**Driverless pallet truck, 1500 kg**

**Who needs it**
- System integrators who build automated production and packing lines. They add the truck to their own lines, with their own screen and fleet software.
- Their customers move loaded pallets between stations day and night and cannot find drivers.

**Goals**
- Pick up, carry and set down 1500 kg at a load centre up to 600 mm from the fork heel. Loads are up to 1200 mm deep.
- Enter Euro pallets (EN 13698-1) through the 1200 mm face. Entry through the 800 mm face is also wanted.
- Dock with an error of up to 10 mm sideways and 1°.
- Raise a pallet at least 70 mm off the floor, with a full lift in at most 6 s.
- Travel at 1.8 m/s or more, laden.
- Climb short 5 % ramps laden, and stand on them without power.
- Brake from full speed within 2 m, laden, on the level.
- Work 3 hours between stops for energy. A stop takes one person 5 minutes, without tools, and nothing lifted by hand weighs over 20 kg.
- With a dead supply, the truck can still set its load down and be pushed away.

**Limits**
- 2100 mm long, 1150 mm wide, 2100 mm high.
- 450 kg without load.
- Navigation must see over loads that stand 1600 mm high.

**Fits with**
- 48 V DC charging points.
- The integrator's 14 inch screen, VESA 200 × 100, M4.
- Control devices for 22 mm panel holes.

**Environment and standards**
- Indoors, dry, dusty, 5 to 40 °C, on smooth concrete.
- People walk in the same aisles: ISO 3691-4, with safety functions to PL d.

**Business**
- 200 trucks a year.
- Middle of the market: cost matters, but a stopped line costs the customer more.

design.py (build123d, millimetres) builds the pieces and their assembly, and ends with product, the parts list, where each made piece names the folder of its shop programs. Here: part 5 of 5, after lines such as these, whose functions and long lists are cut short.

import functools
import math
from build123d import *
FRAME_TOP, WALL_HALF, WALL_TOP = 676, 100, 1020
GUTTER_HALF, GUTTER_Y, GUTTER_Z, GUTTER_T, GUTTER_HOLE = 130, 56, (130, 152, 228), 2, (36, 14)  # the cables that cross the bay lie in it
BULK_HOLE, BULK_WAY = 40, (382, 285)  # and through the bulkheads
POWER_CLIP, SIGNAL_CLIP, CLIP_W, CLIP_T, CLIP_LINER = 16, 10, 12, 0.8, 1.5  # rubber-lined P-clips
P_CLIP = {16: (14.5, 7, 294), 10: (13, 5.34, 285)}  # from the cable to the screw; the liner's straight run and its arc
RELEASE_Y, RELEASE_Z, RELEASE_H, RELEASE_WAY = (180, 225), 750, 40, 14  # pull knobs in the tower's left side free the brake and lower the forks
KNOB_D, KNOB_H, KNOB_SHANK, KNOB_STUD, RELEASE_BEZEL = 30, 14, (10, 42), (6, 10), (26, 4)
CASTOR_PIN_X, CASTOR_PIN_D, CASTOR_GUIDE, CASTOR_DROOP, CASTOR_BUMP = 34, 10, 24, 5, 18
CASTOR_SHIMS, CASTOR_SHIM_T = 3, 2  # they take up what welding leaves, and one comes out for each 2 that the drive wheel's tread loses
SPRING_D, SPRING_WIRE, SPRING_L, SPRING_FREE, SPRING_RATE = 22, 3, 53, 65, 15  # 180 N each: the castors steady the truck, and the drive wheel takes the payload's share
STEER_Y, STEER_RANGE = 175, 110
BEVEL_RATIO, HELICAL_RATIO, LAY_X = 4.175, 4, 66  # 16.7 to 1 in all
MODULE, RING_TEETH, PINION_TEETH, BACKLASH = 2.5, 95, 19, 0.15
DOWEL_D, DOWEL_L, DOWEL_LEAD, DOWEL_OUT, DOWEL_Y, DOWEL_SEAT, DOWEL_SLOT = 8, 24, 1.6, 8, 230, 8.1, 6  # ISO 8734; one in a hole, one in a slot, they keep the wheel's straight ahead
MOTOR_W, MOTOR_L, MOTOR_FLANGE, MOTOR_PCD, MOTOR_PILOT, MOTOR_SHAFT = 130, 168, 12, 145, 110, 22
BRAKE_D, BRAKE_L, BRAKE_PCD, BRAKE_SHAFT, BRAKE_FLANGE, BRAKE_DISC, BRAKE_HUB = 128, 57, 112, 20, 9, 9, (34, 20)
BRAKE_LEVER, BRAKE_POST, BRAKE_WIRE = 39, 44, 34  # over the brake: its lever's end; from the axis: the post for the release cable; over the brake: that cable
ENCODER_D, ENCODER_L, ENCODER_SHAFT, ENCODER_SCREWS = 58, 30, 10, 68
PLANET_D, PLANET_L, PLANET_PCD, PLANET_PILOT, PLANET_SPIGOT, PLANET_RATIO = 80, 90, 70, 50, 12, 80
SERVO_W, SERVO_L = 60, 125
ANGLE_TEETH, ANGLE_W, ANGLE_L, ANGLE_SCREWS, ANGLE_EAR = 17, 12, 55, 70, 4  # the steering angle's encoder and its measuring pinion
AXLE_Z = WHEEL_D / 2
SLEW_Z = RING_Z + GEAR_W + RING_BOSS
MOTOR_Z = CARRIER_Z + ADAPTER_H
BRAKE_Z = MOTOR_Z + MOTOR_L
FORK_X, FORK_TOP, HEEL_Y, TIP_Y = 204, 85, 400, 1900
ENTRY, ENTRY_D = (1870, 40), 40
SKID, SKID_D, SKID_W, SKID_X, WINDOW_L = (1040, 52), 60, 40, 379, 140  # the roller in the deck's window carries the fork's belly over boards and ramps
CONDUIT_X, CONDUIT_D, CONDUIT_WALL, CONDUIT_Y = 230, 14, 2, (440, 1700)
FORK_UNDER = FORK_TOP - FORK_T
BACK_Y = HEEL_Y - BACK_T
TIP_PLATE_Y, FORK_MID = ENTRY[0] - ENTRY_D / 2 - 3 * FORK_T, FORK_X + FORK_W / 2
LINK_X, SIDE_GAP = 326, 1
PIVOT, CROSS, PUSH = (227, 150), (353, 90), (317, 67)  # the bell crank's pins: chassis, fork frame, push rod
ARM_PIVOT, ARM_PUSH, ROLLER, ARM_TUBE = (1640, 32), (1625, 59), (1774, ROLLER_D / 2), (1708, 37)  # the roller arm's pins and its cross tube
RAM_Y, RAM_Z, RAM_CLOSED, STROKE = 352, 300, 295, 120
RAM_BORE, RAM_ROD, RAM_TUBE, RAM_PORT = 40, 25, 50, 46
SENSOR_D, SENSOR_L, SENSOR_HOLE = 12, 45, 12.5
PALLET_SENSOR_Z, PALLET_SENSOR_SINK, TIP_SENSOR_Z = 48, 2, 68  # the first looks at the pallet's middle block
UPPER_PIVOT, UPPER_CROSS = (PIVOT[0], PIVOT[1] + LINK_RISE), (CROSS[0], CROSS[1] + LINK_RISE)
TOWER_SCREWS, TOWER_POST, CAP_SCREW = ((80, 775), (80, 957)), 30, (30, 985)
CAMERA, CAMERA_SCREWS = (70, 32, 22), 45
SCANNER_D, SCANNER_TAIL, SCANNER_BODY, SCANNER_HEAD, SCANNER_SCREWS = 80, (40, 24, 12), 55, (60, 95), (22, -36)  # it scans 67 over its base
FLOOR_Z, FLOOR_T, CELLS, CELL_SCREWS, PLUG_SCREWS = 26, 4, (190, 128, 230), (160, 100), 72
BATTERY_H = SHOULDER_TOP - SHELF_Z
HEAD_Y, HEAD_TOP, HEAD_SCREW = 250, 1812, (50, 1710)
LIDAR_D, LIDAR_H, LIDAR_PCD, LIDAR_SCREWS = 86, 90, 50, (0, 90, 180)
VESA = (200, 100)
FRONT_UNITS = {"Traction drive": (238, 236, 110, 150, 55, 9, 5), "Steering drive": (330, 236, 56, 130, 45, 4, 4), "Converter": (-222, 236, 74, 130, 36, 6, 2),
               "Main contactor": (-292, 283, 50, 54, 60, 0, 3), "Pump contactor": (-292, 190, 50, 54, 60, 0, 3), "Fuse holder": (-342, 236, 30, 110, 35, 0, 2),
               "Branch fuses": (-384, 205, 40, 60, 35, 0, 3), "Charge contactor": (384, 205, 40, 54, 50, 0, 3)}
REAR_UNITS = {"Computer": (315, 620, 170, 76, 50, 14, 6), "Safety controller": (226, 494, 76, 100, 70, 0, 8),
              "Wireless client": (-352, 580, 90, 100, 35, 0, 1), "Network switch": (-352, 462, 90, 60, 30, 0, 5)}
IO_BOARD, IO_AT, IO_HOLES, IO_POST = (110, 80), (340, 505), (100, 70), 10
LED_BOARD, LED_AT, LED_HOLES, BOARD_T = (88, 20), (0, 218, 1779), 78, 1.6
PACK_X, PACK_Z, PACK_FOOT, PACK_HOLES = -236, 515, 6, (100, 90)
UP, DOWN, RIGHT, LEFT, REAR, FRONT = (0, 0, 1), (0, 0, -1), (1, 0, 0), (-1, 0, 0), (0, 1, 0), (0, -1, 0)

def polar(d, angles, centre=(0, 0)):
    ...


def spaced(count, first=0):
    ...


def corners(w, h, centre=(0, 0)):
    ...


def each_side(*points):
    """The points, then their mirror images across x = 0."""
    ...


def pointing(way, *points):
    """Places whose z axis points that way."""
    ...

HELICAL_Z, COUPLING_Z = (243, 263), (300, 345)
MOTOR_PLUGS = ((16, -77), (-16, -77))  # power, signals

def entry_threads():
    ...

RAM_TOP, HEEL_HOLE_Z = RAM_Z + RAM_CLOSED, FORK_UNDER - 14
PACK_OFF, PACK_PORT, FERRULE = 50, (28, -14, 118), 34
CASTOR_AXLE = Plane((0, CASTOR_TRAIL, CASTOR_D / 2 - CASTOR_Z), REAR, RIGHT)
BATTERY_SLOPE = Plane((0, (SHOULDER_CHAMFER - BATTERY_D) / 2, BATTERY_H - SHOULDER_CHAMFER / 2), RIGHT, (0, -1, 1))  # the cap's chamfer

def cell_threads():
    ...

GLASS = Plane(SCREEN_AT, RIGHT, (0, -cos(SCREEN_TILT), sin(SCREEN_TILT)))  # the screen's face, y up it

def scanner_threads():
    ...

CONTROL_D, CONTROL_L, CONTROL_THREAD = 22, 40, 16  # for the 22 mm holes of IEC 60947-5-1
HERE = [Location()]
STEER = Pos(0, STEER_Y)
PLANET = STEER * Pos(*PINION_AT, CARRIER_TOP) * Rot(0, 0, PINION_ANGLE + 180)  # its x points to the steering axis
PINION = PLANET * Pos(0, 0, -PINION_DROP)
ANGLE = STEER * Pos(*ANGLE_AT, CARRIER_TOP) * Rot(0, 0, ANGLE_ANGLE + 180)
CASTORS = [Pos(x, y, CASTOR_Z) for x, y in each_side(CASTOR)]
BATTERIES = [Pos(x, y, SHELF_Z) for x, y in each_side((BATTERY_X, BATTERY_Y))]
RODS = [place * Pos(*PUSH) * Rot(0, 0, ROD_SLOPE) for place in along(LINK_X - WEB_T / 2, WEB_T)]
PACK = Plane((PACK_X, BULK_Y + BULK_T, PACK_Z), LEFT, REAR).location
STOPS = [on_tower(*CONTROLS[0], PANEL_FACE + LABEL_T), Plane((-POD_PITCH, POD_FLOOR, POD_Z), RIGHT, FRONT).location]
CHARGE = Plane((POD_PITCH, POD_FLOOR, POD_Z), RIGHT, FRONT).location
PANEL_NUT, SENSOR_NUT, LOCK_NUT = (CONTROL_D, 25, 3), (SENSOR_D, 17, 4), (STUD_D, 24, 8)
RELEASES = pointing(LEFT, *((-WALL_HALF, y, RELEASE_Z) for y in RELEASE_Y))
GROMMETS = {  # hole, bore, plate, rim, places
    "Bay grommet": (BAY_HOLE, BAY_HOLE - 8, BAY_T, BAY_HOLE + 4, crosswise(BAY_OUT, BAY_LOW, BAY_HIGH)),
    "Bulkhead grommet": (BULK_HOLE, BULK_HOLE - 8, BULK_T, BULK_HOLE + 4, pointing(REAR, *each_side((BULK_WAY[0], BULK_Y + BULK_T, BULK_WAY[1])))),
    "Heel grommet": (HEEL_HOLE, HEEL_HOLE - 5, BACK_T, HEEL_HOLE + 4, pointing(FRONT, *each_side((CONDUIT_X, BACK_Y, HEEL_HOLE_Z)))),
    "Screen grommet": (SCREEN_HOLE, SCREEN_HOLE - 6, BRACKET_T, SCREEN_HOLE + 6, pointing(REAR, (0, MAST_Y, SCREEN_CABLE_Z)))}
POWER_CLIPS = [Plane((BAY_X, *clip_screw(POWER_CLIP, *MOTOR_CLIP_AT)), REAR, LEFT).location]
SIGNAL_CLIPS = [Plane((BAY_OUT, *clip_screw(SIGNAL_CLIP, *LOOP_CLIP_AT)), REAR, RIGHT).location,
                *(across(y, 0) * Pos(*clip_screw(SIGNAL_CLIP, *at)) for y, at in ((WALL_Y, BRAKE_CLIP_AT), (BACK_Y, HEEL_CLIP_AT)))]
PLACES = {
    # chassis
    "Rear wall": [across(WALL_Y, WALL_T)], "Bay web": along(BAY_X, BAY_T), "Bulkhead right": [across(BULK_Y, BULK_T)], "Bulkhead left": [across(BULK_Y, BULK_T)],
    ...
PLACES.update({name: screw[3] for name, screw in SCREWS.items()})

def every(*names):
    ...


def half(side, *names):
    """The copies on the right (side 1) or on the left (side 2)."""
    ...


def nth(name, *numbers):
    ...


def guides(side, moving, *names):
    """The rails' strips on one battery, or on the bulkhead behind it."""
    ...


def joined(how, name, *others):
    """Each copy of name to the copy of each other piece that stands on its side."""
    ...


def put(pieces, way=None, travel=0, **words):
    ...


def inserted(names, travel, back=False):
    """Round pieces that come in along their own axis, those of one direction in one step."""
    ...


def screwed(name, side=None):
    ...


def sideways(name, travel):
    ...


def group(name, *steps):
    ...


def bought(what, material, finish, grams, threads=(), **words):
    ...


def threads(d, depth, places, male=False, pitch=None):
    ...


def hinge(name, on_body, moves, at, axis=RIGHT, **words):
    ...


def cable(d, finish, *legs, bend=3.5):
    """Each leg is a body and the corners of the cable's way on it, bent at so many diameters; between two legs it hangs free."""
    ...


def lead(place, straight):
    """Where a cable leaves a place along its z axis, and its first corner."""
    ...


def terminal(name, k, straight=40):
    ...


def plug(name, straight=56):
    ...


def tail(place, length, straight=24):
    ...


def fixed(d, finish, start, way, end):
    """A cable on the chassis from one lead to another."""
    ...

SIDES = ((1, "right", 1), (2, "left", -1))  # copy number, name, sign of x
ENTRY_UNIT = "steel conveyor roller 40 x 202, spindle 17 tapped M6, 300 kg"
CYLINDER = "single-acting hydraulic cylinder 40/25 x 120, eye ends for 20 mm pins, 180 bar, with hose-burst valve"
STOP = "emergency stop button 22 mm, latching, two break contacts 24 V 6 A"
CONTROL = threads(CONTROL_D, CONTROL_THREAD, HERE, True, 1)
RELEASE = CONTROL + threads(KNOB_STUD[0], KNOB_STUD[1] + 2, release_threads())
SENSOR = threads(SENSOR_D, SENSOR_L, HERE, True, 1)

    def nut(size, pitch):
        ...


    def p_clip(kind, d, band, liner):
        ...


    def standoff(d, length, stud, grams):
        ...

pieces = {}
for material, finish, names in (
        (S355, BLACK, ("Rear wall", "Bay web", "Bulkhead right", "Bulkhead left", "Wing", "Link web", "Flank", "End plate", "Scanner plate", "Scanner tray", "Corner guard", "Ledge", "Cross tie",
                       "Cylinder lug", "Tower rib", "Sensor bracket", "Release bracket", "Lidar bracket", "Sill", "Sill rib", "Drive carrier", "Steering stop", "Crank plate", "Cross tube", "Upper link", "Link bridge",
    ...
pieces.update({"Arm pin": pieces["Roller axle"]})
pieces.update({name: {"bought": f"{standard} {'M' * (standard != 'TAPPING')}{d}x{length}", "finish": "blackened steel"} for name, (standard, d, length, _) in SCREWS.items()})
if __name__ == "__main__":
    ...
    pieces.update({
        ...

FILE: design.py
        "Entry spindle": bought(ENTRY_UNIT, "steel", "zinc steel", 358, threads(6, 15, entry_threads())), "Entry roller": bought(ENTRY_UNIT, "steel", "blackened steel", 673),
        "Roller bearing inner": {"bought": "BEARING 6204"}, "Roller bearing outer": {"bought": "BEARING 6204"},
        "Roller shim": bought("shim ring 20 x 28 x 0.5, steel, DIN 988", "steel", "steel", 1.2), "Pivot shim": bought("shim ring 20 x 28 x 1.5, steel, DIN 988", "steel", "steel", 3.5),
        "Cylinder barrel": bought(CYLINDER, "steel", "black paint", 2140), "Cylinder rod": bought(CYLINDER, "steel, hard chromed", "chrome", 1350),
        "Power pack": bought("hydraulic power pack 48 V 0.8 kW, 180 bar, 2.1 l/min, with check, relief and 24 V lowering valve with throttle and hand override for a pull cable", "steel and aluminium", "dark grey paint", 7200),
        **{name: bought(f"rubber grommet for a {hole} mm hole, {hole} x {bore}, {t} mm panel", "rubber", "black rubber", round(hole * (t + 4) / 50), flexible=True)
           for name, (hole, bore, t, *_) in GROMMETS.items()},
        **p_clip("Power", POWER_CLIP, 6.8, 1.7), **p_clip("Signal", SIGNAL_CLIP, 5.4, 1.1),
        "Tower standoff": standoff(5, TOWER_POST, 8, 16), "Board standoff": standoff(3, IO_POST, 6, 2),
        "Cell module": bought("LiFePO4 cell module 48 V 23 Ah with thermistors", "cells in a plastic frame", "blue plastic", 9800, threads(5, 10, cell_threads())),
        "Management board": bought("battery management and protection unit 48 V 100 A, with fuse, precharge, and a switch that closes only on the pilot contact and at matched voltage, CAN", "aluminium", "aluminium", 280),
        "Battery gauge": bought("battery gauge 48 V, five bars", "ABS", "black plastic", 8), "Gauge nut": {"bought": "ISO4032 M3"},
        "Battery socket": bought("touch-proof blind-mate battery socket 48 V 100 A, two poles, pilot and CAN", "PA6 and copper", "black plastic", 90),
        "Battery plug": bought("blind-mate battery plug 48 V 100 A, two poles, pilot and CAN", "PA6 and copper", "black plastic", 90),
        "Lidar": bought("navigation lidar 360 degrees, 40 m, 24 V 8 W", "aluminium and PC", "#070707 plastic", 800, threads(4, 10, pointing(DOWN, *polar(LIDAR_PCD, LIDAR_SCREWS)))),
        "Touch screen": bought("touch screen 14 inch, open frame, 24 V 15 W, VESA 200 x 100", "glass and aluminium", "#1d2329 plastic", 1300, threads(4, 8, pointing(DOWN, *corners(*VESA)))),
        "Traction drive": bought("servo drive 48 V, 70 A, 160 A peak, CANopen, safe torque off", "aluminium", "aluminium", 1500),
        "Steering drive": bought("servo drive 48 V, 12 A, 30 A peak, CANopen, safe torque off", "aluminium", "aluminium", 450),
        "Converter": bought("DC converter 48 V to 24 V, 300 W, with remote on input", "aluminium", "aluminium", 600),
        "Main contactor": bought("DC contactor 48 V 200 A, coil 24 V 0.4 A, with mirror contact and precharge", "PA6 and copper", "black plastic", 450),
        "Pump contactor": bought("DC contactor 48 V 80 A, coil 24 V 0.4 A", "PA6 and copper", "black plastic", 380),
        "Charge contactor": bought("DC contactor 60 V 80 A, coil 24 V 0.4 A, with mirror contact", "PA6 and copper", "black plastic", 380),
        "Fuse holder": bought("fuse holder with 100 A, 50 A and 10 A fuses and negative bar, 80 V", "PA6 and copper", "black plastic", 220),
        "Branch fuses": bought("fuse holder with 30 A and 15 A fuses, 80 V", "PA6 and copper", "black plastic", 110),
        "Computer": bought("fanless navigation computer with inertial sensor, 24 V 40 W", "aluminium", "dark grey paint", 1100),
        "Safety controller": bought("safety controller PL d, 24 V 6 W", "PC", "yellow plastic", 420),
        "Wireless client": bought("wireless client with inside antennas, 24 V 5 W", "ABS", "light grey plastic", 300),
        "Network switch": bought("Ethernet switch, five ports, 24 V 3 W", "steel", "dark grey paint", 220),
        "Sounder": bought("warning sounder 24 V 5 W", "ABS", "black plastic", 110),
        "Safety scanner": bought("safety laser scanner 270 degrees, PL d, 80 x 92 x 95, 24 V 6 W", "aluminium and PC", "#0c120c plastic", 800, threads(5, 10, scanner_threads())),
        "Depth camera": bought("depth camera with obstacle output, 24 V 4 W", "aluminium and glass", "#3c3c3e paint", 90, threads(3, 6, pointing(DOWN, *each_side((CAMERA_SCREWS / 2, 0))))),
        "Charging socket": bought("touch-proof charging socket 22 mm, 60 V 60 A, with pilot contact", "PA6 and copper", "#58585a plastic", 60, CONTROL),
        "Stop button": bought(STOP, "PA6", "#d8321e plastic", 30, CONTROL), "Stop head": bought(STOP, "PA6", "#e8281a plastic", 10),
        "Stop label": bought("emergency stop legend disc 54 mm", "PVC", "#f2c84b plastic", 2),
        "Status lamp": bought("pilot lamp 22 mm, two colours, 24 V 20 mA", "PC", "#6fbf7f plastic", 18, CONTROL),
        "Key switch": bought("key switch 22 mm, two contacts, 48 V 3 A", "zinc", "#55565a paint", 45, CONTROL),
        "Reset button": bought("lit push button 22 mm, white, 24 V 3 A", "PC", "white plastic", 22, CONTROL),
        "Start button": bought("lit push button 22 mm, green, 24 V 3 A", "PC", "#5fe0c0 plastic", 22, CONTROL),
        "Brake release": bought("twist-lock pull cable control 22 mm, 15 stroke, with swivel ferrules and a monitoring contact 24 V 1 A", "zinc steel", "zinc steel", 160, RELEASE),
        "Lowering release": bought("spring-return pull cable control 22 mm, 15 stroke", "zinc steel", "zinc steel", 150, RELEASE),
        "Release knob": bought(f"pull knob {KNOB_D} with shank and M{KNOB_STUD[0]} stud", "PA6 on steel", "#d8321e plastic", 38, threads(*KNOB_STUD, HERE, True)),
        "Panel nut": nut(PANEL_NUT, 1), "Pod nut": nut(PANEL_NUT, 1), "Release nut": nut(PANEL_NUT, 1), "Lift sensor nut": nut(SENSOR_NUT, 1), "Fork sensor nut": nut(SENSOR_NUT, 1),
        "Lift sensor": bought("inductive sensor M12, 4 mm, 24 V 10 mA", "brass", "nickel", 25, SENSOR),
        "Fork sensor": bought("photoelectric sensor M12, 300 mm, 24 V 20 mA", "brass", "nickel", 25, SENSOR),
    })

    *CHASSIS_CLIPS, HEEL_CLIP = ([f"{kind} clip {part}-{k}" for part in ("band", "liner")] for kind, k in (("Power", 1), ("Signal", 1), ("Signal", 2), ("Signal", 3)))
    bodies = {
        "chassis": ["Rear wall-1"],
        "turret": every("Steering bearing inner ring", "Ring gear", "Ring gear screw", "Motor adapter", "Adapter screw", "Gearbox housing", "Gearbox screw", "Traction motor", "Motor screw",
                        "Brake", "Brake screw", "Encoder", "Encoder screw"),
        "pinion": every("Steering output", "Pinion", "Pinion key", "Pinion washer", "Pinion screw"),
        "steering rotor": every("Steering rotor"),
        "angle pinion": every("Angle pinion"),
        "drive wheel": every("Gearbox hub", "Wheel rim", "Wheel tyre", "Wheel screw"),
        "layshaft": every("Gearbox layshaft"),
        "traction rotor": every("Traction rotor", "Motor key", "Gearbox input", "Brake key", "Brake disc", "Encoder disc"),
        "cylinder": every("Cylinder barrel"),
        "ram": every("Cylinder rod"),
        "bell crank": every("Cross tube", "Crank plate", "Tube bush") + nth("Link pin", 1, 2, 3, 4) + nth("Link clip", 1, 2, 3, 4),
        "fork frame": every("Back plate", "Fork right", "Fork left", "Fork rib", "Pivot rib", "Heel rib", "Tip plate", "Conduit", "Cheek", "Hood", "Rail", "Horn", "Shaft lug", "Link lug", "Lug bush", "Cross shaft",
                            "Shaft clip", "Pivot pin", "Pivot shim", "Pivot screw", "Skid lug", "Skid axle", "Skid spring pin", "Entry spindle", "Entry screw", "Entry shoe", "Shoe screw",
                            "Ram pin", "Ram clip", "Fork sensor", "Fork sensor nut", "Heel grommet") + HEEL_CLIP + nth("Cable clip screw", 4),
    }
    steer_at, hub_at, pinion_at = (0, STEER_Y, SLEW_Z), (0, STEER_Y, AXLE_Z), tuple(PINION.position)
    joints = [
        hinge("steering", "chassis", "turret", steer_at, UP, range=[-STEER_RANGE, STEER_RANGE]),
        hinge("pinion", "chassis", "pinion", pinion_at, UP),
        hinge("steering rotor", "chassis", "steering rotor", pinion_at, UP),
        hinge("angle pinion", "chassis", "angle pinion", ANGLE.position, UP),
        hinge("drive wheel", "turret", "drive wheel", hub_at),
        hinge("layshaft", "turret", "layshaft", (LAY_X, STEER_Y, HELICAL_Z[0]), UP),
        hinge("traction rotor", "turret", "traction rotor", steer_at, UP),
        hinge("cylinder swing", "chassis", "cylinder", (0, RAM_Y, RAM_Z)),
        {"name": "lift", "type": "slide", "on": "cylinder", "moves": "ram", "at": [0, RAM_Y, RAM_TOP], "axis": UP, "range": [0, STROKE]},
        hinge("bell crank", "chassis", "bell crank", (0, *PIVOT)),
        hinge("fork frame", "bell crank", "fork frame", (0, *CROSS)),
    ]
    loops = [{"between": ["ram", "fork frame"], "at": [0, RAM_Y, RAM_TOP], "axis": RIGHT}]
    for k, side, sign in SIDES:
        castor = CASTORS[k - 1].position
        bodies.update({
            f"upper link {side}": half(k, "Upper link", "Link bridge") + nth("Link pin", 4 + k, 6 + k) + nth("Link clip", 4 + k, 6 + k),
            f"push rod {side}": half(k, "Push rod", "Rod eye", "Hook bush", "Eye bush", "Rod stud", "Rod nut", "Rod left nut"),
            f"roller arm {side}": half(k, "Arm tube", "Arm lever", "Inner arm", "Outer arm", "Arm bush", "Arm pin", "Arm spring pin", "Roller axle", "Axle spring pin", "Roller bearing inner",
                                       "Roller sleeve", "Roller shim"),
            f"skid roller {side}": half(k, "Skid roller"),
            f"entry roller {side}": half(k, "Entry roller"),
            f"load roller {side}": half(k, "Load roller", "Roller bearing outer"),
            f"castor {side}": half(k, "Castor fork"),
            f"castor slide {side}": half(k, "Castor slide"),
            f"castor wheel {side}": half(k, "Castor wheel"),
            f"battery {side}": half(k, "Battery shell", "Battery floor", "Battery cap", "Grip bar", "Grip screw", "Cell module", "Management board", "Battery gauge", "Gauge screw", "Gauge nut", "Battery plug",
                                    "Plug screw", "Cell screw", "Management screw", "Battery screw") + guides(k, True, "Guide spacer", "Guide tongue"),
        })
        joints += [
            hinge(f"upper link {side}", "chassis", f"upper link {side}", (sign * LINK_X, *UPPER_PIVOT)),
            hinge(f"push rod {side}", "bell crank", f"push rod {side}", (sign * LINK_X, *PUSH)),
            hinge(f"roller arm {side}", "fork frame", f"roller arm {side}", (sign * LINK_X, *ARM_PIVOT)),
            hinge(f"load roller {side}", f"roller arm {side}", f"load roller {side}", (sign * LINK_X, *ROLLER)),
            hinge(f"skid roller {side}", "fork frame", f"skid roller {side}", (sign * SKID_X, *SKID)),
            hinge(f"entry roller {side}", "fork frame", f"entry roller {side}", (sign * FORK_MID, *ENTRY)),
            hinge(f"castor {side}", "chassis", f"castor {side}", castor, UP),
            {"name": f"castor slide {side}", "type": "slide", "on": f"castor {side}", "moves": f"castor slide {side}", "at": list(castor + CASTOR_AXLE.origin), "axis": UP, "range": [-CASTOR_DROOP, CASTOR_BUMP]},
            hinge(f"castor wheel {side}", f"castor slide {side}", f"castor wheel {side}", castor + CASTOR_AXLE.origin),
            {"name": f"battery {side}", "type": "slide", "on": "chassis", "moves": f"battery {side}", "at": list(BATTERIES[k - 1].position), "axis": UP, "range": [0, BATTERY_H + 10], "comes_out": True},
        ]
        loops += [{"between": [f"upper link {side}", "fork frame"], "at": [sign * LINK_X, *UPPER_CROSS], "axis": RIGHT},
                  {"between": [f"push rod {side}", f"roller arm {side}"], "at": [sign * LINK_X, *ARM_PUSH], "axis": RIGHT}]

    joins = [  # MAG fillet welds on plate, TIG on the battery cases and the handle
        *joined("weld", "Bay web", "Rear wall"), *joined("weld", "Wing", "Bay web"), *joined("weld", "Shelf", "Bay web"), *joined("weld", "End plate", "Flank"),
        *joined("weld", "Scanner plate", "Wing"), *joined("weld", "Scanner tray", "Scanner plate"), *joined("weld", "Corner guard", "Scanner plate", "End plate"),
        *joined("weld", "Release bracket", "Rear wall"), *joined("weld", "Ledge", "Bay web", "Rear wall"), *joined("weld", "Bay web", "Cross tie"),
        *joined("weld", "Cylinder lug", "Rear wall"), *joined("weld", "Tower rib", "Rear wall", "Cross tie"), *joined("weld", "Sensor bracket", "Bulkhead right"),
        *([f"Bulkhead {side}-1", f"{name}-{k}", "weld"] for k, side, _ in SIDES for name in ("Bay web", "Wing", "Shelf", "Link web", "Flank")),
        *joined("weld", "Steering stop", "Drive carrier"), *joined("weld", "Gutter", "Sill"), *joined("weld", "Sill rib", "Sill"), *joined("weld", "Crank plate", "Cross tube"), *joined("weld", "Upper link", "Link bridge"),
        *(join for name in ("Fork right", "Fork left", "Fork rib", "Heel rib", "Cheek", "Hood", "Rail", "Horn", "Shaft lug", "Link lug") for join in joined("weld", name, "Back plate")),
        *joined("weld", "Hood", "Cheek", "Horn"), *joined("weld", "Horn", "Rail"), *joined("weld", "Shaft lug", "Rail"),
        *([f"Fork {side}-1", copy, "weld"] for k, side, _ in SIDES for copy in half(k, "Fork rib", "Pivot rib", "Heel rib", "Tip plate", "Conduit", "Skid lug")),
        *joined("weld", "Arm tube", "Inner arm", "Outer arm"), *joined("weld", "Tip plate", "Fork rib", "Pivot rib"),
        *([lever, plate, "weld"] for k in (1, 2) for lever, plate in zip(half(k, "Arm lever"), half(k, "Inner arm", "Outer arm"))),
        *joined("weld", "Battery shell", "Battery floor"), *([*half(k, "Battery shell"), "weld"] for k in (1, 2)), *joined("weld", "Guide tongue", "Guide spacer"),
        *([strip, f"Battery shell-{2 * k}" if moving else f"Bulkhead {side}-1", "weld"] for k, side, _ in SIDES for moving in (True, False) for strip in guides(k, moving, "Guide spacer")),
        *([f"Brace {side}-1", other, "weld"] for k, side, _ in SIDES for other in ("Handle-1", f"Handle tab-{2 * k}")), *(["Handle-1", tab, "weld"] for tab in nth("Handle tab", 1, 3)),
        # wrapped bushes and spring pins are sold oversize and close in their reamed or drilled seats; they are drawn at the seat's size
        *joined("press", "Web bush", "Link web"), *joined("press", "Lug bush", "Link lug"), *joined("press", "Hook bush", "Push rod"), *joined("press", "Eye bush", "Rod eye"),
        *joined("press", "Arm bush", "Arm lever"), *joined("press", "Tube bush", "Cross tube"),
        *joined("press", "Roller bearing outer", "Load roller"),
        *joined("press", "Skid spring pin", "Skid lug"), *joined("press", "Axle spring pin", "Inner arm"), *joined("press", "Arm spring pin", "Inner arm"),
        *joined("press", "Ledge dowel", "Ledge"),  # m6 in P7
        *joined("press", "Gearbox input", "Traction rotor"),
        *joined("press", "Encoder disc", "Traction rotor"),
        *joined("glue", "Control panel", "Front cover"), *joined("glue", "Light window", "Mast head"),
        *([f"Cover block-{k}", f"Corner cover {side}-1", "glue"] for k, side, _ in SIDES),
    ]

    def linkage(k, side, sign):
        """One side's upper link, and its roller arm with roller and push rod, built on the bench."""
        out, inward, own = (sign, 0, 0), (-sign, 0, 0), lambda *names: half(k, *names)
        inner, outer = ([own("Roller bearing inner")[i], own("Roller bearing outer")[i]] for i in (0, 1))
        rod = Plane(RODS[0]).x_dir
        return [
            group(f"link {side}", put(own("Link bridge")), put(own("Upper link")[:1], inward, 10), put(own("Upper link")[1:], out, 10)),
            group(f"roller {side}", put(own("Load roller")), put(inner, inward, 20), put(own("Roller sleeve"), out, 60), put(outer, out, 20)),
            group(f"rod {side}", put(own("Rod stud")), put(own("Rod nut"), -rod, 50), put(own("Rod left nut"), rod, 50), put(own("Push rod"), -rod, 40), put(own("Rod eye"), rod, 40),
                  put(own("Hook bush", "Eye bush"), out, 30)),
            group(f"arm side {side}", put(own("Outer arm")), put(own("Arm lever")[1:], inward, 20)),
            group(f"arm {side}", put(own("Inner arm")), put(own("Arm tube") + own("Arm lever")[:1], out, 20), put([f"@arm side {side}"], out, 30),
                  put(own("Arm bush")[:1], inward, 30), put(own("Arm bush")[1:], out, 30), put([f"@roller {side}"], UP, 100), put(own("Roller shim"), UP, 80),
                  put(own("Roller axle"), out, 110), *inserted(own("Axle spring pin"), 45), put([f"@rod {side}"], UP, 80), put(own("Arm pin"), out, 110), *inserted(own("Arm spring pin"), 35))]

    def battery(k, side):
        own = lambda *names: half(k, *names)
        return [
            group(f"battery cap {side}", put(own("Battery cap")), put(own("Grip bar"), UP, 20), *screwed("Grip screw", k), put(own("Battery gauge"), BATTERY_SLOPE.z_dir, 15),
                  *screwed("Gauge screw", k), *inserted(own("Gauge nut"), 6)),
            group(f"battery {side}", put(own("Battery floor")), put(own("Battery shell")[:1], FRONT, 100), put(own("Battery shell")[1:], REAR, 100),
                  put(guides(k, True, "Guide spacer"), REAR, 10), put(guides(k, True, "Guide tongue"), REAR, 10),
                  put(own("Battery plug"), DOWN, 40), *screwed("Plug screw", k), put(own("Cell module"), UP, 320), *screwed("Cell screw", k), put(own("Management board"), UP, 80), *screwed("Management screw", k),
                  put([f"@battery cap {side}"], UP, 40), *screwed("Battery screw", k))]

    order = [
        # chassis weldment
        put("Rear wall"), put("Bay web", FRONT, 30), put("Cylinder lug", REAR, 30), put("Cross tie", UP, 50), put(every("Tower rib", "Release bracket"), FRONT, 40),
        put(nth("Ledge", 1), LEFT, 20), put(nth("Ledge", 2), RIGHT, 20),
        put("Bulkhead right", RIGHT, 30), put("Bulkhead left", LEFT, 30), put("Link web", REAR, 130), put("Sensor bracket", REAR, 130), *sideways("Wing", 250), *sideways("Shelf", 250),
        *(put(guides(1, False, name) + guides(2, False, name), FRONT, 30) for name in ("Guide spacer", "Guide tongue")),
        put("Scanner plate", DOWN, 30), *sideways("Flank", 30), *sideways("End plate", 30), *sideways("Corner guard", 30), put("Scanner tray", DOWN, 20),
        *inserted("Web bush", 30), *inserted("Ledge dowel", 30),
        *(put(half(k, "Safety scanner"), path=[[0, 0, 50], [sign * 140, 0, 0]]) for k, _, sign in SIDES), *screwed("Scanner screw"),
        *(put(nth("Castor shim", k, CASTOR_SHIMS + k), DOWN, 100) for k in range(CASTOR_SHIMS, 0, -1)),
        *(put(half(k, "Castor plate", "Castor fork", "Castor slide", "Spring", "Castor wheel"), DOWN, 100) for k in (1, 2)), *screwed("Castor screw"),
        *inserted("Bay grommet", 12), *inserted("Bulkhead grommet", 14), *(step for clip in CHASSIS_CLIPS for step in inserted(clip, 10)), *inserted(nth("Cable clip screw", 1, 2, 3), 10),
        *inserted("Lift sensor", 25, back=True), *inserted("Lift sensor nut", 45),
        # drive unit
        group("drive unit", put("Drive carrier"), put("Steering stop", UP, 20), put(every("Steering bearing outer ring", "Steering bearing inner ring"), DOWN, 30), *screwed("Carrier screw"),
              put(["@steering servo"], UP, 80), *screwed("Steering gearbox screw"), put("Pinion", DOWN, 60), put("Pinion washer", DOWN, 10), *screwed("Pinion screw"),
              put("Ring gear", DOWN, 50), *screwed("Ring gear screw"), put("Motor adapter", UP, 240), *screwed("Adapter screw"), put(every("Angle encoder", "Angle pinion"), UP, 70), *screwed("Angle screw"),
              put(every("Gearbox housing", "Gearbox input", "Gearbox layshaft", "Gearbox hub"), DOWN, 80), *screwed("Gearbox screw"),
              put(every("Wheel rim", "Wheel tyre"), LEFT, 200), *screwed("Wheel screw"), put(["@traction servo"], UP, 260), *screwed("Motor screw")),
        put(["@drive unit"], path=[[0, 0, DOWEL_OUT + 1], [0, -320, 0]]), *screwed("Ledge screw"),
        # electrics
        put(every(*FRONT_UNITS), FRONT, 200), put(every(*REAR_UNITS), UP, 280), put("Sounder", FRONT, 80), *screwed("Unit screw"),
        *inserted(every("Brake release", "Lowering release"), 50), *inserted("Release nut", 35, back=True),
        *inserted("Board standoff", 10), put("IO board", REAR, 150), *screwed("Board screw"),
        put("Battery socket", UP, 350), *screwed("Socket screw"), put(["@sill"], FRONT, 60), *screwed("Sill screw"),
        # lift
        put("Power pack", path=[[0, 8, 0], [0, 0, 320]]), *screwed("Power pack screw"),
        put(every("Cylinder barrel", "Cylinder rod"), REAR, 60), *inserted(nth("Link pin", 9), 60), *inserted(nth("Link clip", 9), 10, back=True),
        put(["@forks"], REAR, 200), *inserted(nth("Link pin", 1, 2, 5, 6), 130), *inserted(nth("Link clip", 1, 2, 5, 6), 8, back=True),
        *inserted("Ram pin", 90), *inserted("Ram clip", 10, back=True),
        # mast
        put(["@mast"], UP, 200), *screwed("Mast screw"),
        # covers
        put("Tower cap", REAR, 130), *screwed("Tower cap screw"), *inserted("Tower standoff", 12), put("Vent strip", FRONT, 60), *screwed("Vent screw"),
        put("Shoulder side right", RIGHT, 400), put("Shoulder side left", LEFT, 400), *screwed("Shoulder screw"),
        put(["@front cover"], FRONT, 280), *screwed("Front cover screw"), put(every("Tower side right", "Tower side left"), REAR, 330), *screwed("Tower side screw"),
        put(every("Shoulder cap right", "Shoulder cap left"), UP, 400), *screwed("Shoulder cap screw"), *inserted("Release knob", 45),
        put(["@corner cover right"], RIGHT, 160), put(["@corner cover left"], LEFT, 160), *screwed("Corner cover screw"),
        put("Bumper", FRONT, 340), *screwed("Bumper screw"), put(["@battery right"], UP, 390), put(["@battery left"], UP, 390),
    ]
    benches = [
        group("steering servo", put(every("Steering gearbox", "Steering output", "Steering motor", "Steering rotor")), put("Pinion key", Plane(PLANET).x_dir, 50)),
        group("traction servo", put(every("Traction motor", "Traction rotor")), put(every("Motor key", "Brake key"), RIGHT, 80), put(every("Brake", "Brake disc"), UP, 80), *screwed("Brake screw"),
              put(every("Encoder", "Encoder disc"), UP, 30), *screwed("Encoder screw")),
        *(step for side in SIDES for step in linkage(*side) + battery(*side[:2])),
        group("bell crank", put("Cross tube"), put(nth("Crank plate", 1), RIGHT, 70), put(nth("Crank plate", 3), LEFT, 70), put(nth("Crank plate", 2), RIGHT, 30), put(nth("Crank plate", 4), LEFT, 30),
              *inserted("Tube bush", 40, back=True)),
        group("forks", put("Back plate"), put(every("Fork rib", "Heel rib"), REAR, 30), put(every("Fork right", "Fork left"), UP, 600), put(every("Conduit", "Pivot rib"), DOWN, 80), put("Tip plate", DOWN, 80), put("Skid lug", DOWN, 80),
              put("Rail", FRONT, 30), put("Horn", FRONT, 40), put("Shaft lug", FRONT, 70), put("Link lug", FRONT, 30), *sideways("Cheek", 40), put("Hood", UP, 60), *inserted("Lug bush", 30),
              *inserted("Fork sensor", 55), *inserted("Fork sensor nut", 55), *inserted("Heel grommet", 20), *inserted(HEEL_CLIP, 10), *inserted(nth("Cable clip screw", 4), 10),
              put("Skid roller", DOWN, 80), *inserted("Skid axle", 240, back=True), *inserted("Skid spring pin", 50), put("Entry shoe", DOWN, 80), *screwed("Shoe screw"),
              put(["@bell crank"], FRONT, 100), put("Cross shaft", RIGHT, 830), *inserted("Shaft clip", 10, back=True),
              put(["@arm right"], DOWN, 100), put(["@arm left"], DOWN, 100), put("Pivot shim", DOWN, 80), *inserted("Pivot pin", 190), *screwed("Pivot screw"),
              *(put(half(k, "Entry spindle", "Entry roller"), REAR, 60) for k in (1, 2)), *screwed("Entry screw"),
              *inserted(nth("Link pin", 3, 4), 60), *inserted(nth("Link clip", 3, 4), 8, back=True),
              put(["@link right", "@link left"], FRONT, 60), *inserted(nth("Link pin", 7, 8), 60), *inserted(nth("Link clip", 7, 8), 8, back=True)),
        group("pod", put("Sensor pod"), put("Depth camera", FRONT, 30), *screwed("Camera screw"), put(nth("Stop button", 2) + nth("Stop head", 2), FRONT, 60), put("Charging socket", FRONT, 60),
              put("Pod nut", REAR, 45)),
        group("sill", put("Sill"), put(every("Gutter", "Sill rib"), REAR, 20), put(["@pod"], FRONT, 70), *screwed("Pod screw")),
        group("light", put("Light window"), put("Light board", UP, 20), *screwed("Light screw")),
        group("head", put("Mast head"), put(["@light"], DOWN, 70), put("Lidar bracket", DOWN, 120), put("Lidar", UP, 20), *screwed("Lidar screw")),
        group("screen", put("Screen bezel"), put("Touch screen", GLASS.z_dir, 30), put("Screen bracket", -GLASS.z_dir, 30), *screwed("Screen screw"), *inserted("Screen grommet", 10)),
        group("handle", put("Handle"), put(every("Brace right", "Brace left"), REAR, 30), put(nth("Handle tab", 1, 2), LEFT, 20), put(nth("Handle tab", 3, 4), RIGHT, 20)),
        group("mast", put("Mast"), *sideways("Harness cover", 10), *screwed("Harness cover screw"), put(["@handle"], FRONT, 120), *screwed("Handle screw"),
              put(["@screen"], path=[[0, -30, 0], [0, 0, 300]]), *screwed("Bracket screw"), put("Chin cover", DOWN, 130), *screwed("Chin screw"),
              put(["@head"], UP, 70), *screwed("Lidar bracket screw"), *screwed("Head screw")),
        group("front cover", put("Front cover"), put("Control panel", Plane(STOPS[0]).z_dir, 20), *inserted("Stop label", 10), put(nth("Stop button", 1) + nth("Stop head", 1), Plane(STOPS[0]).z_dir, 50),
              *inserted(every("Status lamp", "Key switch", "Reset button", "Start button"), 50), *inserted("Panel nut", 45, back=True)),
        *(group(f"corner cover {side}", put(f"Corner cover {side}"), put(nth("Cover block", k), (-sign, 0, 0), 100)) for k, side, sign in SIDES),
    ]

    # Rails
    #   48 V, 46 Ah: two batteries on 2 x 10 mm2, each behind the fuse and switch of its management unit; a battery that is out, or at another voltage, stays dead.
    #     Behind the 100 A fuse and the main contactor: traction drive (61 A rated, 160 A for seconds) to the traction motor on 3 x 10 mm2; and, through the branch fuses,
    #     15 A on 2 x 1.5 mm2 to the steering drive (11 A), with one hybrid cable to its motor, and 30 A on 2 x 6 mm2 to pump contactor and power pack (22 A).
    #     Behind the 50 A fuse and the charge contactor, on 2 x 6 mm2: the charging socket (46 A), which is dead until a charger closes its pilot contact.
    #   24 V, 12 A: the converter, behind the 10 A fuse and turned on by the key switch, feeds the IO board. Its fuses pass 5 A to the safety controller, 4 A to the computer
    #     and 1 A to the board itself; lidar, screen, camera, network switch and wireless client draw on their data cables.
    #   24 V safe, 2 A: an output of the safety controller, and the only supply of lowering valve and pump contactor coil.
    # Outputs: IO board to pump contactor coil (0.4 A), lowering valve (0.8 A), sounder, mast light and status lamp;
    #   safety controller to the coils of main and charge contactor (0.4 A), the brake (1.3 A), and both channels of safe torque off on both drives.
    # Inputs: key switch, start button, two lift sensors and three fork sensors to the IO board; motor feedback to its drive;
    #   both stop buttons, reset button, both scanners, the camera's obstacle output, the speed and steering angle encoders, the charger's pilot and the contactors' mirror contacts
    #   to the safety controller. A stop takes the torque off, opens the main contactor, drops the brake and cuts the safe rail, so that the forks stay where they are.
    # Without power: one knob in the tower's left side frees the brake by a pull cable, and locks out with a twist; its contact keeps the safety controller from giving torque meanwhile.
    #   The other opens the lowering valve for as long as it is pulled.
    # No two plugs on the IO board are alike; lowering valve and pump contactor each have a family of their own.
    # CAN joins computer, IO board, safety controller, both drives and the batteries. Nothing has a fan.
    # The cores of a circuit are drawn as one cable, and the plugs at its ends are left out
    POWER, SIGNAL, NETWORK = "orange rubber", "grey rubber", "green rubber"

    def low_way(y, z, start=-205, end=205):
        """Across the front of the drive bay, in the gutter."""
        return [(start, y, z), (end, y, z)]

    def riser(k, y, side=1):
        """Through a bulkhead, in place k of fourteen, and up behind it."""
        x, z = [*polar(23, spaced(10), (side * BULK_WAY[0], BULK_WAY[1])), *polar(9, spaced(4), (side * BULK_WAY[0], BULK_WAY[1]))][k]
        return [(x, 105, z), (x, y, z), (x, y, 432)]

    def high_way(y, z):
        """From the control compartment into the drive bay."""
        return [(212, y, z), (125, y, z)]

    def shelf_lead(k, y=0):
        return lead(BATTERIES[k] * Pos(0, y) * Rot(180, 0, 0), 55)

    def camera_lead(x, y, z):
        """Up through the gutter's floor, and along it."""
        return tail(PLACES["Depth camera"][0] * Pos(x, 0), 0, GUTTER_HOLE[0] - CAMERA[2]) + [(x, GUTTER_HOLE[0], z - 8), (125, y - 14, z - 8), *low_way(y, z, 155)]

    def twist(d, finish, start, x, y, onward):
        """From the turret up the steering axis, and in a loop to the chassis."""
        return cable(d, finish, ("turret", *start, (x, y, 660), (x, y, 664 + 2.5 * d)), ("chassis", *onward))

    def in_clip(place, d, over, under, aside=(0, 0)):
        """Down through a P-clip, between so far over and under it."""
        centre = (place * Pos(P_CLIP[d][0], 0, d / 2 + CLIP_LINER + CLIP_T)).position
        return [centre + Vector(*aside, z) for z in (over, -under)]

    def fork_lead(k, *onward):
        """One of three cables that hang between a clip on the chassis and one on the fork frame."""
        aside = polar(5, [120 * k])[0]
        return cable(4, SIGNAL, ("chassis", *plug("forks", 82), *in_clip(SIGNAL_CLIPS[0], SIGNAL_CLIP, 50, 14, aside), Vector(*aside, 0) + (198, 294, 394)), ("fork frame", *in_clip(SIGNAL_CLIPS[2], SIGNAL_CLIP, 10, 20, aside), *onward))

    def tip_lead(sign):
        x, z = sign * CONDUIT_X, FORK_UNDER - CONDUIT_D / 2
        return [(x, 326, 58), (x, 365, 58), (x, BACK_Y - 5, HEEL_HOLE_Z), (x, HEEL_Y + 5, HEEL_HOLE_Z), (x, CONDUIT_Y[0] - 15, z), (x, CONDUIT_Y[1] + 15, z), *tail(PLACES["Fork sensor"][sign < 0], SENSOR_L + 5)[::-1]]

    motor_plugs = [lead(STEER * Pos(*p, MOTOR_Z + MOTOR_L - 20), 90) for p in MOTOR_PLUGS]
    servo_plug = tail(PLACES["Steering motor"][0] * Pos(0, SERVO_W / 2 + 8, SERVO_L - 45), 0, 35)
    wire_z = BRAKE_Z + BRAKE_L + BRAKE_WIRE
    scanner_plugs = [lead(place * Pos(-SCANNER_TAIL[0] - 4, 0, SCANNER_BODY), 115) for place in PLACES["Safety scanner"]]
    cables = [
        fixed(13, POWER, shelf_lead(0), low_way(44, 176, 215, -215), terminal("Fuse holder", 0, 95)),
        fixed(13, POWER, shelf_lead(1), [], terminal("Fuse holder", 0, 95)),
        fixed(4, NETWORK, shelf_lead(0, -9), [], terminal("Steering drive", 2, 50)),
        fixed(4, NETWORK, shelf_lead(1, -9), low_way(27, 203), terminal("Traction drive", 4, 50)),
        fixed(10, POWER, tail(CHARGE, CONTROL_L, 55), low_way(64, 180, 125, 260), terminal("Charge contactor", 0, 70)),
        fixed(10, POWER, terminal("Charge contactor", 2, 80), low_way(45, 203, 205, -205), terminal("Fuse holder", 1, 100)),
        fixed(13, POWER, terminal("Fuse holder", 1, 80), [], terminal("Main contactor", 2, 55)),
        fixed(6, POWER, terminal("Fuse holder", 1, 56), [], terminal("Converter", 0, 55)),
        fixed(13, POWER, terminal("Main contactor", 0, 82), low_way(44, 190, -205, 216), terminal("Traction drive", 1, 87)[:1]),
        fixed(10, POWER, terminal("Main contactor", 0, 45), [], terminal("Branch fuses", 2, 70)),
        fixed(10, POWER, terminal("Branch fuses", 1, 65), [], terminal("Pump contactor", 2, 40)),
        fixed(6, POWER, terminal("Branch fuses", 0, 95), low_way(47, 212), terminal("Steering drive", 0, 80)),
        fixed(10, POWER, terminal("Pump contactor", 0, 50), [*riser(10, 275, -1)[:2], (5 - BULK_WAY[0], 275, 630)], [(PACK_X - 35, 275, 630)]),

        twist(POWER_CLIP, POWER, motor_plugs[0], 0, 160, [(95, 85, 670), (95, 85, 640), *in_clip(POWER_CLIPS[0], POWER_CLIP, 35, 35), (108, 62, 350), (108, 72, 215), *terminal("Traction drive", 2, 64)[::-1]]),
        twist(7, NETWORK, motor_plugs[1], -12, 170, [(88, 110, 670), (88, 110, 630), (158, 104, 540), (158, 104, 470), (134, 62, 390), (134, 62, 212), (200, 62, 212), *terminal("Traction drive", 0, 36)[::-1]]),
        twist(5, SIGNAL, lead(STEER * Pos(0, BRAKE_D / 2, BRAKE_Z + 35) * Rot(-90, 0, 0), 22) + [(0, 258, 620)], 0, 188,
              [*in_clip(SIGNAL_CLIPS[1], SIGNAL_CLIP, 15, 25, (-2.5, 0)), (100, 244, 608), (200, 244, 608), (200, 305, 570), *terminal("Safety controller", 4, 28)[::-1]]),
        twist(5, NETWORK, lead(STEER * Pos(ENCODER_D / 2, 0, BRAKE_Z + BRAKE_L + 18) * Rot(0, 90, 0), 30) + [(59, STEER_Y, 645)], 10, 180,
              [*in_clip(SIGNAL_CLIPS[1], SIGNAL_CLIP, 15, 25, (2.5, 0)), (104, 250, 634), (210, 250, 634), (210, 305, 580), *terminal("Safety controller", 3, 28)[::-1]]),
        fixed(5, NETWORK, lead(ANGLE * Pos(0, 0, ANGLE_L), 40), [(140, 242, 560), (140, 242, 622), (196, 242, 622), (196, 305, 580)], terminal("Safety controller", 5, 28)),
        fixed(8, POWER, servo_plug, [(-128, 46, 452), (-84, 42, 400), (-50, 16, 330), (-50, 16, 183), *low_way(33, 183, 140)], terminal("Steering drive", 1, 90)),
        fixed(6, SIGNAL, terminal("Converter", 1, 117)[:1], [*low_way(33, 192, -203.5), *riser(0, 262)], plug("supply")),
        fixed(5, SIGNAL, plug("computer", 70), [], terminal("Computer", 1, 24)),
        fixed(6, SIGNAL, plug("safety", 96), [], terminal("Safety controller", 0, 30)),
        fixed(5, SIGNAL, terminal("Traction drive", 4, 30), riser(5, 250), plug("drives", 40)),
        fixed(4, SIGNAL, terminal("Steering drive", 2, 30), [], terminal("Traction drive", 4, 20)),
        fixed(5, SIGNAL, terminal("Traction drive", 3, 36), riser(4, 300), terminal("Safety controller", 7, 42)),  # safe torque off
        fixed(5, SIGNAL, terminal("Steering drive", 3, 46), riser(6, 308), terminal("Safety controller", 7, 36)),
        fixed(4, SIGNAL, terminal("Pump contactor", 1, 72), [*low_way(26, 197), *riser(11, 240)], plug("pump", 30)),
        fixed(5, SIGNAL, terminal("Main contactor", 1, 70), [*low_way(35, 207), *riser(2, 304)], terminal("Safety controller", 6, 30)),
        fixed(5, SIGNAL, terminal("Charge contactor", 1, 36), riser(7, 316), terminal("Safety controller", 6, 42)),
        fixed(5, SIGNAL, scanner_plugs[0], riser(9, 310), terminal("Safety controller", 2, 30)),
        fixed(5, SIGNAL, scanner_plugs[1], [*low_way(39, 213, -330), *riser(1, 316)], terminal("Safety controller", 2, 36)),
        fixed(5, SIGNAL, tail(STOPS[1], CONTROL_L), [(-148, 70, 110), *low_way(26, 190, -148), *riser(8, 322)], terminal("Safety controller", 1, 42)),
        *(fixed(5, SIGNAL, tail(place, CONTROL_L), [(40 - 8 * k, 236, 740), *high_way(262 - 7 * k, 600)[::-1], (225 + 7 * k, 305, 570)], terminal("Safety controller", 1, 28))
          for k, place in enumerate((STOPS[0], *PLACES["Reset button"]))),
        fixed(4, NETWORK, camera_lead(-2.5, 56, 171), riser(12, 290), terminal("Computer", 0, 30)),
        fixed(4, SIGNAL, camera_lead(2.5, 60, 172), riser(13, 322), terminal("Safety controller", 2, 42)),
        fixed(5, NETWORK, terminal("Network switch", 2, 30), [*riser(5, 290, -1)[::-1], *low_way(34, 200), *riser(3, 296)], terminal("Computer", 2, 36)),
        fixed(5, NETWORK, terminal("Network switch", 0, 24), [], terminal("Wireless client", 0, 22)),
        fixed(5, NETWORK, terminal("Computer", 4, 20), [*high_way(280, 628), (12, 268, 700), (0, HEAD_Y, 1650)], [(0, HEAD_Y, HEAD_TOP)]),
        fixed(6, NETWORK, terminal("Computer", 3, 24), [*high_way(278, 612), (30, 284, 700), (20, 284, 1480)], tail(PLACES["Touch screen"][0], 0, 120)),
        fixed(4, SIGNAL, plug("light"), [*high_way(270, 620), (45, 272, 700), (35, 272, 1700), (0, 272, LED_AT[2] - 4)], [(0, LED_AT[1] + LED_BOARD[1] / 2, LED_AT[2] - 4)]),
        fixed(4, SIGNAL, plug("valve"), [(212, 270, 636), (-187, 270, 636)], [(-187, 270, PACK_Z + 14)]),
        fixed(4, SIGNAL, plug("sounder"), [*high_way(270, 640), (60, 240, 716)], terminal("Sounder", 0, 22)),
        *(fixed(4, SIGNAL, tail(PLACES[name][0], CONTROL_L, 18), [(15 + 5 * k, 210, 850), (30 + 5 * k, 230, 740), *high_way(252 + 4 * k, 612)[::-1], (236, 290, 570)], plug("panel", 74))
          for k, name in enumerate(("Status lamp", "Key switch", "Start button"))),
        fixed(4, SIGNAL, tail(PLACES["Key switch"][0], CONTROL_L, 18), [(-40, 200, 850), (-40, 100, 760), (-50, 76, 610), (-152, 46, 580), (-152, 46, 300), *low_way(30, 209, -148, -205)], terminal("Converter", 0, 60)),
        *(fixed(4, SIGNAL, tail(place, SENSOR_L + 5), [(226, 300, 435)], plug("lift", 78)) for place in PLACES["Lift sensor"]),
        fork_lead(0, (CONDUIT_X, 326, 165), *tip_lead(1)),
        fork_lead(1, (200, 326, 165), (200, 326, 125), (-CONDUIT_X, 326, 125), *tip_lead(-1)),
        fork_lead(2, (194, 326, 165), (194, 326, PALLET_SENSOR_Z), *tail(PLACES["Fork sensor"][2], SENSOR_L + 5, 22)[::-1]),
        cable(12, "black rubber", ("chassis", *lead(PACK * Pos(*PACK_PORT) * Rot(90, 0, 0) * Pos(0, 0, FERRULE), PACK_Z + PACK_PORT[1] - FERRULE - RAM_Z - RAM_PORT), (-175, 338, RAM_Z + RAM_PORT)),
              ("cylinder", (-75, RAM_Y, RAM_Z + RAM_PORT), (-RAM_TUBE / 2 - 10, RAM_Y, RAM_Z + RAM_PORT)), bend=6.5),  # oil hose DN6
        cable(5, "black rubber", ("turret", (-BRAKE_POST, STEER_Y, wire_z), (-6, RELEASE_Y[0], wire_z), (-6, RELEASE_Y[0], 670)),
              ("chassis", (-14, RELEASE_Y[0], 705), *tail(RELEASES[0], CONTROL_L, 46)[::-1]), bend=7),  # brake release, up the steering axis
        cable(1.5, "steel", ("turret", (1 - BRAKE_D / 2, STEER_Y, wire_z), (-BRAKE_POST - 6, STEER_Y, wire_z))),  # its wire
        cable(5, "black rubber", ("chassis", *tail(RELEASES[1], CONTROL_L, 50), (-10, 250, 665), (-110, 280, 655), (-187, 280, 600), (-187, 280, PACK_Z + 14)), bend=7),  # lowering release
        fixed(4, SIGNAL, lead(Plane((CONTROL_L - WALL_HALF - 10, RELEASE_Y[0], RELEASE_Z - 10), RIGHT, DOWN).location, 30),
              [(-20, 205, 698), (50, 236, 690), *high_way(248, 604)[::-1], (239, 305, 570)], terminal("Safety controller", 1, 28)),  # the brake release's contact
    ]
    for k, side, _ in SIDES:
        inside = lambda *points: (f"battery {side}", *((BATTERIES[k - 1] * Pos(*p)).position for p in points))
        top, gap = FLOOR_Z + FLOOR_T + CELLS[2], CELLS[1] / 2 + 6
        cables += [cable(7, POWER, inside((0, 16, 18), (0, gap, 12), (0, gap, top + 39), (0, 21, top + 39), (0, 21, top + 14))),
                   *(cable(6, POWER, inside((x, 56, top), (x, 56, top + 38), (x, 8, top + 38), (x, 8, top + 14))) for x in (66, -66)),  # the cells' two poles
                   cable(3, SIGNAL, inside((0, -45, top + 7), (0, -62, top + 7), (0, -53, top + 86), tuple(BATTERY_SLOPE.origin)))]

    product = {
        "name": "Autonomous pallet truck",
        "yearly": 200,
        "pieces": pieces,
        "bodies": bodies,
        "joins": joins,
        "joints": joints,
        "loops": loops,
        "stops": [{"joint": "lift", "at": at, "between": ["Cylinder rod-1", "Cylinder barrel-1"]} for at in (0, STROKE)] + [
            *({"joint": "steering", "at": sign * STEER_RANGE, "between": ["Motor adapter-1", f"Steering stop-{k}"]} for k, _, sign in SIDES),
            *({"joint": f"castor slide {side}", "at": at, "between": [f"Castor slide-{k}", f"Castor fork-{k}"]} for k, side, _ in SIDES for at in (-CASTOR_DROOP, CASTOR_BUMP)),
            *({"joint": f"battery {side}", "at": 0, "between": [f"Battery shell-{2 * k}", f"Shelf-{k}"]} for k, side, _ in SIDES)],
        "couples": [
            {"follows": "pinion", "drive": "steering", "ratio": -RING_TEETH / PINION_TEETH, "between": ["Pinion-1", "Ring gear-1"]},
            {"follows": "angle pinion", "drive": "steering", "ratio": -RING_TEETH / ANGLE_TEETH, "between": ["Angle pinion-1", "Ring gear-1"]},
            {"follows": "steering rotor", "drive": "pinion", "ratio": PLANET_RATIO, "between": ["Steering rotor-1", "Steering output-1"], "unit": True},
            {"follows": "layshaft", "drive": "drive wheel", "ratio": BEVEL_RATIO, "between": ["Gearbox layshaft-1", "Gearbox hub-1"], "unit": True},
            {"follows": "traction rotor", "drive": "layshaft", "ratio": -HELICAL_RATIO, "between": ["Gearbox input-1", "Gearbox layshaft-1"], "unit": True}],
        "springs": [{"copy": copy, "from": [f"castor slide {side}", list(seat.position)], "to": [f"castor {side}", list((seat * Pos(0, 0, SPRING_L)).position)]}
                    for k, side, _ in SIDES for copy, seat in zip(half(k, "Spring"), PLACES["Spring"][2 * k - 2:])],
        "drives": [
            {"joint": "drive wheel", "by": ["Traction motor-1", "Traction rotor-1"], "rated": 126, "peak": 320, "speed": 1078, "brake": True},  # 7.96 N m x 16.7 x 0.95
            {"joint": "steering", "by": ["Steering motor-1", "Steering rotor-1"], "rated": 430, "peak": 600, "speed": 45},  # 1.27 N m x 400 x 0.85; the gearbox limits the peak
            {"joint": "lift", "by": ["Cylinder barrel-1", "Cylinder rod-1"], "rated": 20000, "peak": 22600, "speed": 27,  # 160 bar, and 180 at relief
             "brake": True}],
        "tools": [{"on": "Fork right-1", "at": [0, HEEL_Y + 600, FORK_TOP], "payload_kg": 1500}],
        "rolls": {"along": FRONT, "driven_by": "drive wheel", "wheels": [["drive wheel", "Wheel tyre-1"], *([f"{wheel.lower()} {side}", f"{wheel}-{k}"] for k, side, _ in SIDES for wheel in ("Load roller", "Castor wheel"))]},
        "cables": cables,
        "order": benches + order,
        "show": [{"light": True, "seconds": 0.3}, {"move": {"drive wheel": -300}, "seconds": 1.2}, {"move": {"lift": STROKE}, "seconds": 1.3}, {"move": {"drive wheel": 0}, "seconds": 1.2},
                 {"move": {"steering": 90}, "seconds": 0.7}, {"move": {"steering": -90}, "seconds": 1}, {"move": {"steering": 0, "lift": 0}, "seconds": 1.2}],
        "carries": [{"on": ["Fork right-1", "Fork left-1"], "newtons": 14700}],
        "spec": {"grams": 388000, "size": [None, None, 1902], "volts": 48, "mates": [["Screen bezel-1", "VESA 200x100"]]},
    }
